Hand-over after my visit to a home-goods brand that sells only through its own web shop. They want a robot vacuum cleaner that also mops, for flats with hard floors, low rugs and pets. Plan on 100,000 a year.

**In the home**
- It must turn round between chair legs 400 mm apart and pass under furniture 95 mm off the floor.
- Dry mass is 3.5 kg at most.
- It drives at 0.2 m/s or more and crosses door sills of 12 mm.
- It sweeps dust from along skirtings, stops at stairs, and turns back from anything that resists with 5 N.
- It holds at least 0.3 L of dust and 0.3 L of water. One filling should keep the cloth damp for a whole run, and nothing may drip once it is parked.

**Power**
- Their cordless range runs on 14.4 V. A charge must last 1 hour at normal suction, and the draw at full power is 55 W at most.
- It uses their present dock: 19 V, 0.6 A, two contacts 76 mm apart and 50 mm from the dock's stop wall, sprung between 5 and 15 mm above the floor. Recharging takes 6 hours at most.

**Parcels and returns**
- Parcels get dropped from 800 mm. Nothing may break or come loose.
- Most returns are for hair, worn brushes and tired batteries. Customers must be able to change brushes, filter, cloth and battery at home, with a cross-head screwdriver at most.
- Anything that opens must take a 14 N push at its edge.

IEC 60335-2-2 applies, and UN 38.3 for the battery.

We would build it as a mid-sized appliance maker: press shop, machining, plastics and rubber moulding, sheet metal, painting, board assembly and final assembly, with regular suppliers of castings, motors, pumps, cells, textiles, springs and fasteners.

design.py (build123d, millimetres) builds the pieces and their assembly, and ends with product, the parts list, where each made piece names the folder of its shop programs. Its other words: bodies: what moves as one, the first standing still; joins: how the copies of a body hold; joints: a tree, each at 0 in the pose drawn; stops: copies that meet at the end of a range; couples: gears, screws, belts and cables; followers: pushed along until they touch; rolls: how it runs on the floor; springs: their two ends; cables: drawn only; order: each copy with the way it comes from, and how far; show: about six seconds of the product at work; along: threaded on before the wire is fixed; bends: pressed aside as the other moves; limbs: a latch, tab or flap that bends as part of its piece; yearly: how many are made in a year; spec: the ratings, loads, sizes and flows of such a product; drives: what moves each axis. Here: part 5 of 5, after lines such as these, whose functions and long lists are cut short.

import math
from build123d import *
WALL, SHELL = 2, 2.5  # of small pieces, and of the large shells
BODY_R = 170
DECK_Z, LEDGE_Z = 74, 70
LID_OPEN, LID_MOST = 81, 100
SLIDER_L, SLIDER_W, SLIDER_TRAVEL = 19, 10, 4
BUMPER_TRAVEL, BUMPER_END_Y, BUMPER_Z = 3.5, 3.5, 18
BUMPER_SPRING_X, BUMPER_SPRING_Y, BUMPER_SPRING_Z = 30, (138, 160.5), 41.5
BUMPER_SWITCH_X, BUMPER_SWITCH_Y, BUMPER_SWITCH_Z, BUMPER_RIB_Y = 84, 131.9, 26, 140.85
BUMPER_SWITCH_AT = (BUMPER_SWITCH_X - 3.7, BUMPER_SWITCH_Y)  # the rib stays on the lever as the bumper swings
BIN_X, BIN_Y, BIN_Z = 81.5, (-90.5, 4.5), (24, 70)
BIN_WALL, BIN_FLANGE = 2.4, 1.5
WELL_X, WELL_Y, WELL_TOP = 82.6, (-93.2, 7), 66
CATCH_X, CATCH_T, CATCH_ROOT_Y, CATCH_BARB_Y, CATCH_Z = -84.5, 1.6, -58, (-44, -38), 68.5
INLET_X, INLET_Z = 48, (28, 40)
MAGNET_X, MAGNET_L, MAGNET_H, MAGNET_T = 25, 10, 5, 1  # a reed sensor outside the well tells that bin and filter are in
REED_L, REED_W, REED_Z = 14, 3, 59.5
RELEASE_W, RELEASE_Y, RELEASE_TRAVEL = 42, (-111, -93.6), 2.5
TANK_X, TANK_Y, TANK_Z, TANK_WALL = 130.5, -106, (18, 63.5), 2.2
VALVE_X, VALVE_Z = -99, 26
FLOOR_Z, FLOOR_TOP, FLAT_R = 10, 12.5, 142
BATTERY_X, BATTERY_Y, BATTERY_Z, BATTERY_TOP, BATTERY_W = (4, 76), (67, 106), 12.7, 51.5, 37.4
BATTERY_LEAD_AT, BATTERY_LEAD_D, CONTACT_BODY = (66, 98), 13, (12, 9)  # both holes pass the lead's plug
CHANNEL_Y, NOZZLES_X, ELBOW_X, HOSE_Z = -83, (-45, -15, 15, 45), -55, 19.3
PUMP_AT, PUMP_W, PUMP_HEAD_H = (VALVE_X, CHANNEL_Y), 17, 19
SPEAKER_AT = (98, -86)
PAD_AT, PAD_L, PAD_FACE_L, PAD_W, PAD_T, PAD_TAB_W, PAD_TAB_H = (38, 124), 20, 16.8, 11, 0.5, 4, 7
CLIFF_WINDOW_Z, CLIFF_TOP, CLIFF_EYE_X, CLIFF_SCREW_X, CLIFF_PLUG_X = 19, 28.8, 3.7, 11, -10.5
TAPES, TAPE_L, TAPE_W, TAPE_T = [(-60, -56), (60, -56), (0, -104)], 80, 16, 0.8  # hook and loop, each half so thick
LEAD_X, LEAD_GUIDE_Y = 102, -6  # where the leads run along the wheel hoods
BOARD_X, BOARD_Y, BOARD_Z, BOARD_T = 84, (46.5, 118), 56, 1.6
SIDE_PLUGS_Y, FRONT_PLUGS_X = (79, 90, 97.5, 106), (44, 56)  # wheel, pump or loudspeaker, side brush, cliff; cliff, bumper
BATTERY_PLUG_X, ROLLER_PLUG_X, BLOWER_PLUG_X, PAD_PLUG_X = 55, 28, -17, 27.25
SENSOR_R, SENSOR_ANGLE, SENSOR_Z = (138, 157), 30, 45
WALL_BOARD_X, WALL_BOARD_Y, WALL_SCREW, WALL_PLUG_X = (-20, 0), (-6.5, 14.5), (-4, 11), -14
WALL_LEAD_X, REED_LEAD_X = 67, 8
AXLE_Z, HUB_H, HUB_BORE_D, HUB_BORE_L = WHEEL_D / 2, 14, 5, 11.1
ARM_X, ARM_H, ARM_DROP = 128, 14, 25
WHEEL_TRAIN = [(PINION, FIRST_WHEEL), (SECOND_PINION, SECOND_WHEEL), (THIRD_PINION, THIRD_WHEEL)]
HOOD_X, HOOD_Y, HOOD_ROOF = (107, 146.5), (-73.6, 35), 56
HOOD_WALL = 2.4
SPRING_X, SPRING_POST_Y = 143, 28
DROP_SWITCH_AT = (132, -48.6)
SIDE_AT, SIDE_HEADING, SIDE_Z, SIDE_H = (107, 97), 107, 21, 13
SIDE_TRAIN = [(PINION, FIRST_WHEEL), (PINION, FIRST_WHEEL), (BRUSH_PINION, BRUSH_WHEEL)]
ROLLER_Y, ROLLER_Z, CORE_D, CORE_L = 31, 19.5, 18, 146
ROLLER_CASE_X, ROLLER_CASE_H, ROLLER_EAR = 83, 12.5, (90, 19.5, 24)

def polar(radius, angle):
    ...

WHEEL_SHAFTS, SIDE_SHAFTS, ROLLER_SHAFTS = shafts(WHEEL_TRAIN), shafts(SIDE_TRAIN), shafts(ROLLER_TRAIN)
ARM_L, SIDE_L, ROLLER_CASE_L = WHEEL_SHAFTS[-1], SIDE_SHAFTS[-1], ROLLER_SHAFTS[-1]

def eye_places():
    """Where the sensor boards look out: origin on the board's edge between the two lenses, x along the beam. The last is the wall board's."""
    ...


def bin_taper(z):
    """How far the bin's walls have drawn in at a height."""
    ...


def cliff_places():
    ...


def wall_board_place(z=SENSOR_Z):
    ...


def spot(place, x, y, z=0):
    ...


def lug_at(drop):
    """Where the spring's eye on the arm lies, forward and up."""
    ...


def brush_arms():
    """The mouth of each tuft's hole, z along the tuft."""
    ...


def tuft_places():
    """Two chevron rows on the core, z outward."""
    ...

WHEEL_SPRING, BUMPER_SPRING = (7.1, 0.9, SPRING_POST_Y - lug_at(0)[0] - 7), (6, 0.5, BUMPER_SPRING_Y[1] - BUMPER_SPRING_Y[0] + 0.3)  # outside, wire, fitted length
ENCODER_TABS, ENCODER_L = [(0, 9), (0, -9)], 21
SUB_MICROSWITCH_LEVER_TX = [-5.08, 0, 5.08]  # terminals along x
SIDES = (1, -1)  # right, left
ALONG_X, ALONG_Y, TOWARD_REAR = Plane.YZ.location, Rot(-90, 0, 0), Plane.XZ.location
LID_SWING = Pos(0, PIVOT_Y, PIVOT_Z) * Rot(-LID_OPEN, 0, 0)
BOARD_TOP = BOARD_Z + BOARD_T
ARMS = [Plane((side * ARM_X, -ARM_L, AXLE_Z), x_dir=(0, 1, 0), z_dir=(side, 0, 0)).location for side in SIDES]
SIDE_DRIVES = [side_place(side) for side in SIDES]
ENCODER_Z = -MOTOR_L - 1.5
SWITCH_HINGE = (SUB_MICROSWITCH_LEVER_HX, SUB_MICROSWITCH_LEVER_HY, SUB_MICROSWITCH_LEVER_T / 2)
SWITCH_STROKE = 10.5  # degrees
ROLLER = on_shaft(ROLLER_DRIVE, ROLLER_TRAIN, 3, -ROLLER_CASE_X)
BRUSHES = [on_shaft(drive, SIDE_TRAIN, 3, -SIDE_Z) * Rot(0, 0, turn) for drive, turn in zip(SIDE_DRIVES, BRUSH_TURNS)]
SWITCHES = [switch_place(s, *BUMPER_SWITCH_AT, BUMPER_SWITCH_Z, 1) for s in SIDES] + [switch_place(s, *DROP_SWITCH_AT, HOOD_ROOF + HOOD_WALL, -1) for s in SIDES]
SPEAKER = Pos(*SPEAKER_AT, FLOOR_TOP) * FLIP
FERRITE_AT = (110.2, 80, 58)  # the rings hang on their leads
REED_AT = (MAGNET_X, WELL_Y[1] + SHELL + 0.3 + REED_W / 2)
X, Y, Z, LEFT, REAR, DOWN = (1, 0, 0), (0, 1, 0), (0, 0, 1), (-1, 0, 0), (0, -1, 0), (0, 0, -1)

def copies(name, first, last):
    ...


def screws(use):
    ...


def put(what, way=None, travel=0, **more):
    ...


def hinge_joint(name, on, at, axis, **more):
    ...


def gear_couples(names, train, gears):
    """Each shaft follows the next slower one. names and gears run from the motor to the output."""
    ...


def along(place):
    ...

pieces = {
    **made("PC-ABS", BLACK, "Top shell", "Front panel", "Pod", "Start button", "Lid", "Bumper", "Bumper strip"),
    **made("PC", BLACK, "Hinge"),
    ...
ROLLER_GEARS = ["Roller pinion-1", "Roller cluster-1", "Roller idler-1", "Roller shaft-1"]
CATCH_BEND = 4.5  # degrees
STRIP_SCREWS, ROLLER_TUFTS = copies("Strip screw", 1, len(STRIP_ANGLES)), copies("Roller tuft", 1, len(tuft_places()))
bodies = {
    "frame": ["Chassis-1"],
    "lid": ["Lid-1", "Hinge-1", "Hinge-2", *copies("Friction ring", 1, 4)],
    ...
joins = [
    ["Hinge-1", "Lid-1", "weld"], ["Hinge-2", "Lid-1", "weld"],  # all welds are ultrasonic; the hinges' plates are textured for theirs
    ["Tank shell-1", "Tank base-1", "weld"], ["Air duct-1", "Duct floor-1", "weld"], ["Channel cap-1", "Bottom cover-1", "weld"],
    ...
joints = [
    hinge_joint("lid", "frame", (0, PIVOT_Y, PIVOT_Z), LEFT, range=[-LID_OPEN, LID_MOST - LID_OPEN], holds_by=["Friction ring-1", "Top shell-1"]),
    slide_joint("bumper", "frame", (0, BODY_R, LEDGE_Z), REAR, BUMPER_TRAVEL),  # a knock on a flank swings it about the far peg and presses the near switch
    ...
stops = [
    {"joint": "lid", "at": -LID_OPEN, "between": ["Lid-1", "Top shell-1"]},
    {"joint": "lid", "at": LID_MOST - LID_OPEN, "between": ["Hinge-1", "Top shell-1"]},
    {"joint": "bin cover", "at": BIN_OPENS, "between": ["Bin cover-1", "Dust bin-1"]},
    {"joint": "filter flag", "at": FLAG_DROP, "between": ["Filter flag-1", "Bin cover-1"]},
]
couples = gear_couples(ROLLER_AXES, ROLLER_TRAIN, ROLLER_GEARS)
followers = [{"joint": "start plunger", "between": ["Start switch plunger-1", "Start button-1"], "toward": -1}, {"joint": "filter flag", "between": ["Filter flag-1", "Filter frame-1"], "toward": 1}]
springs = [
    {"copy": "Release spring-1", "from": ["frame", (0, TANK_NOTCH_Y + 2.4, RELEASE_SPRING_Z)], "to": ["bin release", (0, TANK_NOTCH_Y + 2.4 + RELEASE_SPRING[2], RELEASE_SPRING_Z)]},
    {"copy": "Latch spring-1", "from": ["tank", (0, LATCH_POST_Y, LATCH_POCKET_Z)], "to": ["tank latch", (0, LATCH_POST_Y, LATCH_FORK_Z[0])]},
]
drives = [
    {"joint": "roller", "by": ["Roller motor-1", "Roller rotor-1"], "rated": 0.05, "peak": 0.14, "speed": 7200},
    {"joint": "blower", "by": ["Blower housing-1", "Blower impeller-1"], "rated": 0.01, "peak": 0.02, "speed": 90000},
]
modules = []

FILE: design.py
for n, side, hand in ((1, 1, "right"), (2, -1, "left")):
    out, inward, frame, drive = (side, 0, 0), (-side, 0, 0), ARMS[n - 1], SIDE_DRIVES[n - 1]
    cover, hood, swing = f"{hand.title()} gear cover-1", f"{hand.title()} wheel hood-1", f"{hand} arm"
    pins, side_pins, tufts = copies("Gear pin", 2 * n - 1, 2 * n), copies("Gear pin", 2 * n + 3, 2 * n + 4), copies("Side tuft", 3 * n - 2, 3 * n)
    motor_screws, side_screws = copies("Motor screw", 2 * n - 1, 2 * n), copies("Motor screw", 2 * n + 3, 2 * n + 4)
    wheel_axes = [f"{hand} {name}" for name in ("wheel rotor", "first cluster", "second cluster", "wheel")]
    wheel_gears = [f"{name}-{n}" for name in ("Motor pinion", "First cluster", "Second cluster", "Axle gear")]
    brush_axes = [f"{hand} {name}" for name in ("brush rotor", "upper cluster", "lower cluster", "brush")]
    brush_gears = [f"Motor pinion-{n + 2}", f"Side cluster-{n}", f"Brush cluster-{n}", f"Brush shaft-{n}"]
    bodies |= {
        swing: [f"Wheel arm-{n}", cover, f"Wheel motor-{n}", f"Encoder board-{n}", f"Axle bearing outer-{n}", f"Pilot bearing outer-{n}", *pins, *motor_screws, *screws(f"arm {n}")],
        **{axis: [gear] for axis, gear in zip(wheel_axes + brush_axes, wheel_gears + brush_gears)},
        f"{hand} bumper switch": [f"Microswitch lever-{n}"],
        f"{hand} drop switch": [f"Microswitch lever-{n + 2}"],
    }
    bodies[wheel_axes[0]] += [f"Wheel rotor-{n}", f"Encoder magnet-{n}"]
    bodies[wheel_axes[3]] += [f"{name}-{n}" for name in ("Wheel axle", "Axle bearing inner", "Pilot bearing inner", "Wheel hub", "Tyre")]
    bodies[brush_axes[0]] += [f"Side rotor-{n}"]
    bodies[brush_axes[3]] += [f"Brush hub-{n}", *tufts, *screws(f"brush {n}")]
    joins += [[f"{a}-{n}", f"{b}-{n}", "press"] for a, b in (("Motor pinion", "Wheel rotor"), ("Encoder magnet", "Wheel rotor"), ("Axle gear", "Wheel axle"), ("Wheel hub", "Wheel axle"),
              ("Axle bearing inner", "Wheel axle"), ("Pilot bearing inner", "Wheel axle"), ("Axle bearing outer", "Wheel arm"), ("Brush bush", "Side gear case"))]
    joins += [[f"Pilot bearing outer-{n}", cover, "press"], [brush_gears[0], f"Side rotor-{n}", "press"],
              [f"Tyre-{n}", f"Wheel hub-{n}", "overmould"], [f"Encoder board-{n}", f"Wheel motor-{n}", "solder"]]
    joins += [[copy, f"{holder}-{n}", "press"] for held, holder in ((pins, "Wheel arm"), (side_pins, "Side gear case"), (tufts, "Brush hub")) for copy in held]
    joints += [
        hinge_joint(swing, "frame", spot(frame, 0, 0), LEFT, range=[0, ARM_DROP], lifted=True),
        *[hinge_joint(axis, swing, spot(frame, x, 0, 6), LEFT) for axis, x in zip(wheel_axes, WHEEL_SHAFTS)],
        *[hinge_joint(axis, "frame", spot(drive, x, 0, 6), (0, 0, side)) for axis, x in zip(brush_axes, SIDE_SHAFTS)],
        hinge_joint(f"{hand} bumper switch", "frame", spot(SWITCHES[n - 1], *SWITCH_HINGE), (0, 0, -side), range=[0, SWITCH_STROKE]),
        hinge_joint(f"{hand} drop switch", "frame", spot(SWITCHES[n + 1], *SWITCH_HINGE), (0, 0, side), range=[0, SWITCH_STROKE]),
    ]
    stops += [{"joint": swing, "at": 0, "between": [f"Wheel arm-{n}", hood]}, {"joint": swing, "at": ARM_DROP, "between": [cover, hood]}]
    couples += gear_couples(wheel_axes, WHEEL_TRAIN, wheel_gears) + gear_couples(brush_axes, SIDE_TRAIN, brush_gears)
    followers += [{"joint": f"{hand} bumper switch", "between": [f"Microswitch lever-{n}", "Bumper-1"], "toward": -1},
                  {"joint": f"{hand} drop switch", "between": [f"Microswitch lever-{n + 2}", cover], "toward": -1}]
    springs += [
        {"copy": f"Wheel spring-{n}", "from": [swing, (side * SPRING_X, *lug_at(0))], "to": ["frame", (side * SPRING_X, SPRING_POST_Y, lug_at(0)[1])]},
        {"copy": f"Bumper spring-{n}", "from": ["frame", (side * BUMPER_SPRING_X, BUMPER_SPRING_Y[0], BUMPER_SPRING_Z)], "to": ["bumper", (side * BUMPER_SPRING_X, BUMPER_SPRING_Y[0] + BUMPER_SPRING[2], BUMPER_SPRING_Z)]},
    ]
    drives += [{"joint": wheel_axes[3], "by": [f"Wheel motor-{n}", f"Wheel rotor-{n}"], "rated": 0.15, "peak": 0.7, "speed": 510},
               {"joint": brush_axes[3], "by": [f"Side motor-{n}", f"Side rotor-{n}"], "rated": 0.04, "peak": 0.21, "speed": 840}]
    modules += [
        {"group": f"{hand} tyre", "steps": [put(f"Wheel hub-{n}"), put(f"Tyre-{n}", in_place="poured")]},
        {"group": f"{hand} axle", "steps": [put(f"Wheel axle-{n}"), put(wheel_gears[3], out, 15), put([f"Pilot bearing inner-{n}", f"Pilot bearing outer-{n}"], out, 8)]},
        {"group": f"{hand} wheel module", "steps": [
            put(f"Wheel arm-{n}"), put([f"Axle bearing inner-{n}", f"Axle bearing outer-{n}"], out, 22), put(pins, out, 20), put([f"Wheel motor-{n}", f"Wheel rotor-{n}"], inward, 25),
            put(motor_screws, out, 20), put(wheel_gears[0], out, 15), put(f"@{hand} axle", out, 35), put(wheel_gears[1], out, 15), put(wheel_gears[2], out, 15), put(cover, out, 10),
            put(screws(f"arm {n}"), out, 10), put(f"Encoder board-{n}", inward, 12), put(f"Encoder magnet-{n}", inward, 8), put(f"@{hand} tyre", inward, 20)]},
        {"group": f"{hand} side motor", "steps": [put(f"Side gear cover-{n}"), put([f"Side motor-{n}", f"Side rotor-{n}"], Z, 12), put(side_screws, DOWN, 10), put(brush_gears[0], DOWN, 10)]},
        {"group": f"{hand} side drive", "steps": [put(f"Side gear case-{n}"), put([f"Brush bush-{n}", *side_pins], Z, 20), put(brush_gears[3], Z, 30), put(brush_gears[2], Z, 15), put(brush_gears[1], Z, 15),
                                                  put(f"@{hand} side motor", Z, 12)]},
        {"group": f"{hand} side brush", "steps": [put(f"Brush hub-{n}"), *[put(tuft, along(BRUSHES[n - 1] * mouth), 12) for tuft, mouth in zip(tufts, brush_arms())]]},
    ]


def switch(n):
    return [f"Microswitch-{n}", f"Microswitch lever-{n}", f"Microswitch terminals-{n}"]


order = [  # every gearbox is greased before its cover goes on
    *modules,
    {"group": "idler gear", "steps": [put("Roller idler-1"), put("Idler bush-1", LEFT, 6)]},
    {"group": "idler", "steps": [put("Roller gear cover-1"), put("@idler gear", LEFT, 6), put("Idler pin-1", LEFT, 15)]},
    {"group": "roller drive", "steps": [
        put("Roller gear case-1"), put(["Drive bearing inner-1", "Drive bearing outer-1"], X, 20), put("Cluster pin-1", X, 20), put(["Roller motor-1", "Roller rotor-1"], LEFT, 20),
        put(copies("Wave washer", 1, 2), X, 15), put(copies("Roller motor screw", 1, 2), X, 20), *[put(gear, X, 30) for gear in ROLLER_GEARS if gear != "Roller idler-1"], put("@idler", X, 10), put(screws("roller cover"), X, 10)]},
    {"group": "roller module", "steps": [put("Roller housing-1"), put("@roller drive", X, 50)]},
    {"group": "roller brush", "steps": [
        put("Roller core-1"), *[put(f"Roller tuft-{k + 1}", along(ROLLER * place), 6) for k, place in enumerate(tuft_places())],
        put(copies("Roller blade", 1, 2), X, CORE_L + 4), put("Drive plug-1", X, 12), put("Idle plug-1", LEFT, 12),
        put("Idle pin-1", LEFT, 15), put(["Idle bearing inner-1", "Idle bearing outer-1"], LEFT, 8), put("Idle cap-1", LEFT, 8)]},
    {"group": "guard", "steps": [put("Roller guard-1"), put("Scraper lip-1", DOWN, 6)]},
    {"group": "swivel", "steps": [put("Caster fork-1"), put("Caster stem-1", DOWN, 40), put("Caster roller-1", DOWN, 20), put("Caster pin-1", X, 28)]},
    {"group": "duct", "steps": [put("Duct floor-1"), put("Air duct-1", Z, 5), put("Blower ring-2", DOWN, 5)]},
    {"group": "nozzles", "steps": [put("Bottom cover-1"), put("Channel cap-1", Z, 5)]},
    {"group": "pump", "steps": [put("Pump-1"), put("Inlet hose-1", REAR, 6)]},
    {"group": "hose", "steps": [put("Outlet hose-1"), put("Hose elbow-1", X, 7)]},
    {"group": "mop", "steps": [put("Mop holder-1"), *[put([f"Hook tape-{k + 1}", f"Loop tape-{k + 1}"], DOWN, 5) for k in range(len(TAPES))], put("Mop cloth-1", DOWN, 5)]},
    {"group": "front eyes", "steps": [put("Sensor board-1"), *[put(f"Eye hood-{k + 1}", along(place * ALONG_X), 8) for k, place in enumerate(eye_places()[:-1])]]},
    {"group": "wall eye", "steps": [put("Wall board-1"), put("Eye hood-4", along(eye_places()[-1] * ALONG_X), 8)]},
    {"group": "board", "steps": [put("Main board-1"), put(["Main switch-1", "Main switch lever-1"], Z, 6), put(["Start switch-1", "Start switch plunger-1"], Z, 5)]},
    {"group": "front bumper", "steps": [put("Bumper-1"), put("Infrared window-1", Y, 60), put("Bumper cushion-1", Y, 60)]},
    {"group": "right hinge", "steps": [put("Hinge-1"), put("Friction ring-1", X, 4), put("Friction ring-2", LEFT, 4), put("Hinge pin-1", X, 20)]},
    {"group": "left hinge", "steps": [put("Hinge-2"), put("Friction ring-3", X, 4), put("Friction ring-4", LEFT, 4), put("Hinge pin-2", LEFT, 20)]},
    {"group": "top", "steps": [
        put("Top shell-1"), put("Port cover-1", Z, 6), *[put(f"@{hand} hinge", path=[(0, 0, 3.6), (0, 3, 0), (0, 0, 15)]) for hand in ("right", "left")], put("@front bumper", Z, 70),
        put("Front panel-1", path=[(0, 0, 5.3), (0, 13, 0), (0, 0, 40)]), put(copies("Panel screw", 1, 4), DOWN, 12), put("Start button-1", Z, 20), put("Pod-1", Z, 15), put(screws("pod"), DOWN, 12),
        put("Lid-1", along(LID_SWING), 10)]},
    {"group": "filter", "steps": [put("Filter frame-1"), put(["Filter pleats-1", "Filter magnet-1"], Z, 25), put(["Mesh screen-1", "Filter seal-1"], DOWN, 10)]},
    {"group": "tool", "steps": [put("Cleaning tool-1"), put("Tool bristles-1", X, 5)]},
    {"group": "cover", "steps": [put("Bin cover-1"), put("Filter flag-1", DOWN, 12), put("Cover pin-3", LEFT, 25), put("Cover seal-1", DOWN, 12), put("@tool", Z, 8)]},
    {"group": "dust box", "steps": [put("Dust bin-1"), put(["Inlet gasket-1", "Outlet gasket-1"], Y, 6), put("Inlet flap-1", path=[(0, -5, 0), (0, 0, 50)]), put("@filter", Z, 30), put("@cover", Z, 20),
                                    put("Cover pin-1", REAR, 14), put("Cover pin-2", Y, 14)]},
    {"group": "water tank", "steps": [
        put("Tank shell-1"), put("Tank base-1", DOWN, 6), put("Tank valve-1", Y, 8), put("Tank vent-1", Z, 8), put("Fill plug-1", DOWN, 14), put("Latch spring-1", Z, 35), put("Tank latch-1", Z, 35),
        put("Large washer-1", Z, 25), put(screws("latch"), Z, 32)]},
    put("Chassis-1"),
    put([*copies("Charging pad", 1, 2), *copies("Cliff window", 1, 4), "Battery pad-1", "Battery contact-1"], DOWN, 45), put("@swivel", DOWN, 35), put("Caster clip-1", LEFT, 8),
    put([*copies("Cliff board", 1, 4), "Blower ring-1"], Z, 60), put("@pump", Z, 60), put([f"Loudspeaker {part}-1" for part in ("basket", "cone", "gasket", "terminals")], Z, 60),
    put("Large washer-2", Z, 40), put(screws("cliffs") + screws("pump"), Z, 50), put(switch(1), Z, 45), put(switch(2), Z, 45), put(copies("Switch screw", 1, 2), Z, 50),
    put("Tank coupling-1", REAR, 70),
    put("@roller module", Z, 70), put(screws("housing"), DOWN, 10), put(screws("roller drive"), Z, 55), put("Reed sensor-1", Z, 10),
    put("@right wheel module", Z, 75), put("@left wheel module", Z, 75), put(["Right wheel hood-1", "Left wheel hood-1"], Z, 45), put(screws("hoods"), Z, 45),
    put(switch(3), Z, 15), put(switch(4), Z, 15), put(copies("Switch screw", 3, 4), Z, 18), put(copies("Wheel spring", 1, 2), Z, 15),
    put("@right side drive", Z, 70), put("@left side drive", Z, 70), put(copies("Long screw", 1, 4), Z, 55),
    put(["Blower housing-1", "Blower impeller-1"], Z, 60), put("Duct gasket-1", path=[(0, 3, 0), (0, 0, 30)]), put("@duct", Z, 30), put(screws("duct"), Z, 35),
    put([*copies("Bumper spring", 1, 2), "Release spring-1"], Z, 35), put("@front eyes", Z, 30), put("@wall eye", Z, 30), put(screws("sensor board") + screws("wall board"), Z, 35),
    put("@board", Z, 25), put(screws("main board"), Z, 25), put("Battery-1", DOWN, 45), put("Battery door-1", DOWN, 8), put(copies("Ferrite ring", 1, 2), Z, 20),
    put(["Power slider-1", "Bin release-1"], Z, 15), put("@water tank", REAR, 70),
    put("@top", Z, 70), put(screws("shell"), DOWN, 62), put("Bumper strip-1", DOWN, 12), put(STRIP_SCREWS, DOWN, 18),
    put("@hose", path=[(10, 0, 0), (0, 0, -20)]), put("@nozzles", DOWN, 15), put(screws("covers"), DOWN, 12),
    put("@roller brush", path=[(-4.7, 0, 0), (0, 0, -45)]), put("@guard", DOWN, 20),
    put("@right side brush", DOWN, 10), put("@left side brush", DOWN, 10), put(screws("brush 1") + screws("brush 2"), DOWN, 10), put("@mop", DOWN, 15),
    put("@dust box", Z, 70, aside={"Bin release-1": (0, -RELEASE_TRAVEL, 0)}),
]

# Electrics. The pack gives 14.4 V (16.8 full) and 5 A through a 5 A fuse and the main FET; the main switch works that FET, and so cuts every drive.
#   VBAT  14.4 V  5 A    from the pack, by the contact block and its lead (plus, minus, thermistor)
#   +5V   5 V     2 A    step-down converter on VBAT: pump, loudspeaker's amplifier
#   +3V3  3.3 V   0.8 A  regulator on +5V: controller, gyroscope, radio, encoders, infrared emitters and receivers
#   VDOCK 19 V    0.6 A  from the two charging pads, by their two wires, through a diode and a CN3704 charger to the pack; it needs neither the controller nor the main switch
#   55 W is the input with everything at full power; cleaning at normal suction takes 25 to 33 W, and the pack's 37 Wh then last 60 to 90 minutes.
#   The brushed motors are wound for 12 V; the controller holds them to that by pulse width.
#   wheel motors, 0.9 A at stall   one DRV8870 H-bridge each, limited to 1 A, which also brakes     wheel leads, with the encoders' supply and two channels
#   roller motor, 4.3 A at stall   DRV8870, limited to 2 A, which gives its peak torque             roller lead
#   side brush motors, 0.6 A       low-side FET and flyback diode each, on a shunt that shows a jam  side brush leads, through a ferrite ring
#   blower, 1.4 A                  its own driver; speed and tachometer on the controller            blower lead
#   pump, 0.2 A; loudspeaker       low-side FET and flyback diode; class D amplifier                 pump and loudspeaker leads
#   cliff, front and wall sensors  emitters on one FET, receivers on the controller's inputs         cliff, sensor and wall leads
#   reed sensor                    controller's input; without bin and filter the blower stays off   reed lead
#   bumper and drop switches       controller's inputs; a wheel at full drop stops the drives        switch leads, the drop switches' in the wheel plugs
CORES = ("red", "black", "white", "yellow", "blue", "green", "orange", "brown", "grey")


def lead(cores, d, *corners, ends_on="frame"):
    """The cores of a lead, in a ring from its plug on. Its corners are bent at four times its width, or as much as there is room for."""
    points = [Vector(*corner) for corner in corners]
    ways = [(b - a).normalized() for a, b in zip(points, points[1:])]
    spread = 0.54 * d / math.sin(math.pi / len(cores)) if len(cores) > 1 else 0
    across = ways[0].cross(Vector(0, 0, 1)).normalized()
    stations = [(points[0], ways[0], across)]
    for k, point in enumerate(points[1:-1]):
        bend = ways[k].get_angle(ways[k + 1])
        room = min((point - points[k]).length / (2.05 if k else 1.05), (points[k + 2] - point).length / (2.05 if k < len(ways) - 2 else 1.05))
        run = min(4 * (d + 2 * spread) * math.tan(math.radians(bend) / 2), room)
        before, across = across, across.rotate(Axis((0, 0, 0), ways[k].cross(ways[k + 1])), bend)
        stations += [(point - ways[k] * run, ways[k], before), (point + ways[k + 1] * run, ways[k + 1], across)]
    stations.append((points[-1], ways[-1], across))
    strands = []
    for n, colour in enumerate(cores):
        u, v = polar(spread, 360 * n / len(cores))
        through = [["frame", [round(c, 2) for c in point + side * u + way.cross(side) * v], [round(c, 3) for c in way]] for point, way, side in stations]
        through[-1][0] = ends_on
        strands.append({"d": d, "finish": f"{colour} plastic", "through": through})
    return strands


PLUS, MINUS, PAIR = CORES[:1], CORES[1:2], CORES[:2]
PLUG_Z, EDGE_X, EDGE_Y = BOARD_TOP + 2.2, BOARD_X + 0.5, BOARD_Y[1] + 0.5

cables = [
    *lead(CORES[:3], 1.6, (BATTERY_PLUG_X, BATTERY_LEAD_AT[1], PLUG_Z + 1), (BATTERY_LEAD_AT[0] + 1, BATTERY_LEAD_AT[1], PLUG_Z + 1), (BATTERY_LEAD_AT[0] + 1, BATTERY_LEAD_AT[1], BATTERY_TOP + WALL + 0.5)),
    *lead(CORES[:4], 1.2, (BLOWER_PLUG_X, EDGE_Y, PLUG_Z), (BLOWER_PLUG_X, 128, PLUG_Z), (BLOWER_PLUG_X, 128, 39), (BLOWER_PLUG_X, 113.6, 39)),
    *lead(CORES, 0.8, (0, EDGE_Y, PLUG_Z), (0, 125, PLUG_Z), (0, 132, SENSOR_Z + 3.8), (0, SENSOR_R[0], SENSOR_Z + 3.8)),
    *lead(CORES[:4], 0.8, (WALL_LEAD_X, EDGE_Y, PLUG_Z), (WALL_LEAD_X, 126, PLUG_Z), (94, 126, 56), *[spot(wall_board_place(), WALL_PLUG_X, WALL_BOARD_Y[1] + y, 3.8) for y in (16, 0.5)]),
    *lead(PAIR, 0.9, (REED_LEAD_X, BOARD_Y[0] - 0.5, PLUG_Z), (REED_LEAD_X, REED_AT[1] + 0.6, REED_Z + REED_W / 2), (MAGNET_X - REED_L / 2, REED_AT[1], REED_Z + REED_W / 2)),
    *lead(PLUS, 1.4, (PAD_PLUG_X + 1, EDGE_Y, PLUG_Z), (PAD_PLUG_X + 1, PAD_AT[1], PLUG_Z), (PAD_PLUG_X + 1, PAD_AT[1], FLOOR_Z + 6.5)),
    *lead(MINUS, 1.4, (PAD_PLUG_X - 1, EDGE_Y, PLUG_Z), (PAD_PLUG_X - 1, PAD_AT[1], PLUG_Z), (PAD_PLUG_X - 1, PAD_AT[1], 35), (-PAD_PLUG_X - 1, PAD_AT[1], 35), (-PAD_PLUG_X - 1, PAD_AT[1], FLOOR_Z + 6.5)),
    *lead(PAIR, 0.8, (-EDGE_X, SIDE_PLUGS_Y[1], PLUG_Z), (-LEAD_X, SIDE_PLUGS_Y[1], PLUG_Z), (-LEAD_X, 66, 55), (-LEAD_X, -20, 55), (-LEAD_X, -50, 51), (-LEAD_X, PUMP_AT[1] + 7.7, 51)),
    *lead(PAIR, 0.8, (EDGE_X, SIDE_PLUGS_Y[1], PLUG_Z), (LEAD_X, SIDE_PLUGS_Y[1], PLUG_Z), (LEAD_X, 66, 55), (LEAD_X, -20, 55), (SPEAKER_AT[0], SPEAKER_AT[1] + 6.2, 51), spot(SPEAKER, 0, -6.2, -3.3)),
]
for core, side in ((PLUS, 1), (MINUS, -1)):
    tab_y = ROLLER_Y + side * 9.1
    cables += lead(core, 1.6, (ROLLER_PLUG_X + side, BOARD_Y[0] - 0.5, PLUG_Z), (ROLLER_PLUG_X + side, tab_y, PLUG_Z), (ROLLER_CASE_X - 42.8, tab_y, ROLLER_Z + ROLLER_CASE_L))
for side, hand in zip(SIDES, ("right", "left")):
    wheel_y, _, brush_y, cliff_y = SIDE_PLUGS_Y
    front_cliff, side_cliff = (spot(place, CLIFF_PLUG_X, 0, CLIFF_TOP + BOARD_T + 4.2) for place in cliff_places()[::2])
    near_tab, far_tab = (spot(SIDE_DRIVES[0], 0, y, SIDE_H + WALL + 21.5) for y in (11, -11))
    plug_x, drop_z, bump_z = ARM_X + ENCODER_Z - 3.7, HOOD_ROOF + HOOD_WALL + 2.9, BUMPER_SWITCH_Z + 2.9
    (cliff_x, switch_x), (ring_x, _, ring_z), (drop_x, drop_y), bump_x = FRONT_PLUGS_X, FERRITE_AT, DROP_SWITCH_AT, BUMPER_SWITCH_AT[0] + SUB_MICROSWITCH_LEVER_TX[0]
    for cores, d, corners in (
        (CORES[:6], 0.9, [(EDGE_X, wheel_y, PLUG_Z), (LEAD_X + 1, wheel_y + 1, PLUG_Z), (LEAD_X, -20, PLUG_Z), (plug_x, -20, AXLE_Z), (plug_x, ENCODER_L - ARM_L, AXLE_Z)]),
        (PAIR, 0.9, [(EDGE_X, wheel_y + 4, PLUG_Z), (LEAD_X, wheel_y + 4, PLUG_Z + 1), (LEAD_X, 62, 63.5), (LEAD_X, drop_y + 9.5, 63.5), (drop_x, drop_y + 9.5, drop_z), (drop_x, drop_y + 5, drop_z)]),
        (PLUS, 1.2, [(EDGE_X, brush_y - 0.65, PLUG_Z), (ring_x - 0.65, brush_y - 0.65, ring_z + 1.7), (ring_x - 0.65, 68, ring_z + 1.7), near_tab]),
        (MINUS, 1.2, [(EDGE_X, brush_y + 0.65, PLUG_Z), (ring_x + 0.65, brush_y + 0.65, ring_z + 1.7), (ring_x + 0.65, 68, ring_z + 1.7), far_tab]),
        (CORES[:4], 0.8, [(EDGE_X, cliff_y, PLUG_Z), (104, cliff_y, PLUG_Z), (*side_cliff[:2], PLUG_Z), side_cliff]),
        (CORES[:4], 0.8, [(cliff_x, EDGE_Y, PLUG_Z), (cliff_x, 127, PLUG_Z), (cliff_x, 127, 42), (*front_cliff[:2], 42), front_cliff]),
        (PAIR, 0.9, [(switch_x, EDGE_Y, PLUG_Z), (switch_x, 124.2, PLUG_Z), (switch_x, 124.2, 42), (bump_x, 121, 40), (bump_x, 121, bump_z), (bump_x, BUMPER_SWITCH_Y - 5, bump_z)]),
    ):
        cables += lead(cores, d, *[(side * x, y, z) for x, y, z in corners], ends_on=f"{hand} arm" if len(cores) == 6 else "frame")

product = {
    "name": "Robot vacuum cleaner with mop",
    "yearly": 100000,
    "pieces": pieces,
    "bodies": bodies,
    "joins": joins,
    "joints": joints,
    "stops": stops,
    "couples": couples,
    "followers": followers,
    "springs": springs,
    "drives": drives,
    "limbs": [
        {"name": "cover catch", "of": "Bin cover-1", "box": [(CATCH_X - 3, CATCH_ROOT_Y + 0.1, WELL_TOP), (CATCH_X + 1.2, CATCH_BARB_Y[1] + 1, DECK_Z)], "at": (CATCH_X - CATCH_T / 2, CATCH_ROOT_Y, BIN_Z[1]), "axis": Z, "range": [0, CATCH_BEND]},
        {"name": "inlet flap", "of": "Inlet flap-1", "box": [(-INLET_X - 2, INLET_Z[0] - 1, -1), (INLET_X + 2, INLET_Z[1], 1.5)], "at": (0, BIN_Y[1] - bin_taper(INLET_Z[1]) - BIN_WALL - 0.25, INLET_Z[1]), "axis": LEFT, "range": [0, 60]},
    ],
    "bends": [["Inlet gasket-1", "Roller housing-1"], ["Outlet gasket-1", "Roller housing-1"], ["Tank valve-1", "Tank coupling-1"]],
    "rolls": {"along": Y, "wheels": [["right wheel", "Tyre-1"], ["left wheel", "Tyre-2"], ["caster roller", "Caster roller-1"]]},
    "cables": cables,
    "order": order,
    "show": [
        {"move": {"power slider": SLIDER_TRAVEL}, "seconds": 0.4},
        {"move": {"lid": -LID_OPEN}, "seconds": 1},
        {"move": {"start button": 0.25}, "seconds": 0.2},
        {"move": {"start button": 0, "roll": 400, "right brush": 1080, "left brush": 1080, "roller": 3600, "blower": 7200}, "seconds": 2.4, "steady": True},
        {"move": {"bumper": BUMPER_TRAVEL}, "seconds": 0.2},
        {"move": {"bumper": 0, "roll": 0, "right brush": 1800, "left brush": 1800, "roller": 6120, "blower": 12240}, "seconds": 1.6, "steady": True},
        {"move": {"lid": 0}, "seconds": 0.8},
    ],
    "spec": {"size": [2 * BODY_R, None, None], "grams": 3100, "volts": 14.4, "watts": 55, "run_hours": 1,
             "loads": [{"joint": "lid", "newtons": 14}],  # a harder push on the open lid's edge tips the robot over, even with a full tank
             "flows": [{"of": "water", "bar": 0.1, "in": [VALVE_X, TANK_Y - 10, VALVE_Z], "out": [NOZZLES_X[0], CHANNEL_Y, FLOOR_Z - 1], "bore": 0.8}]},
}
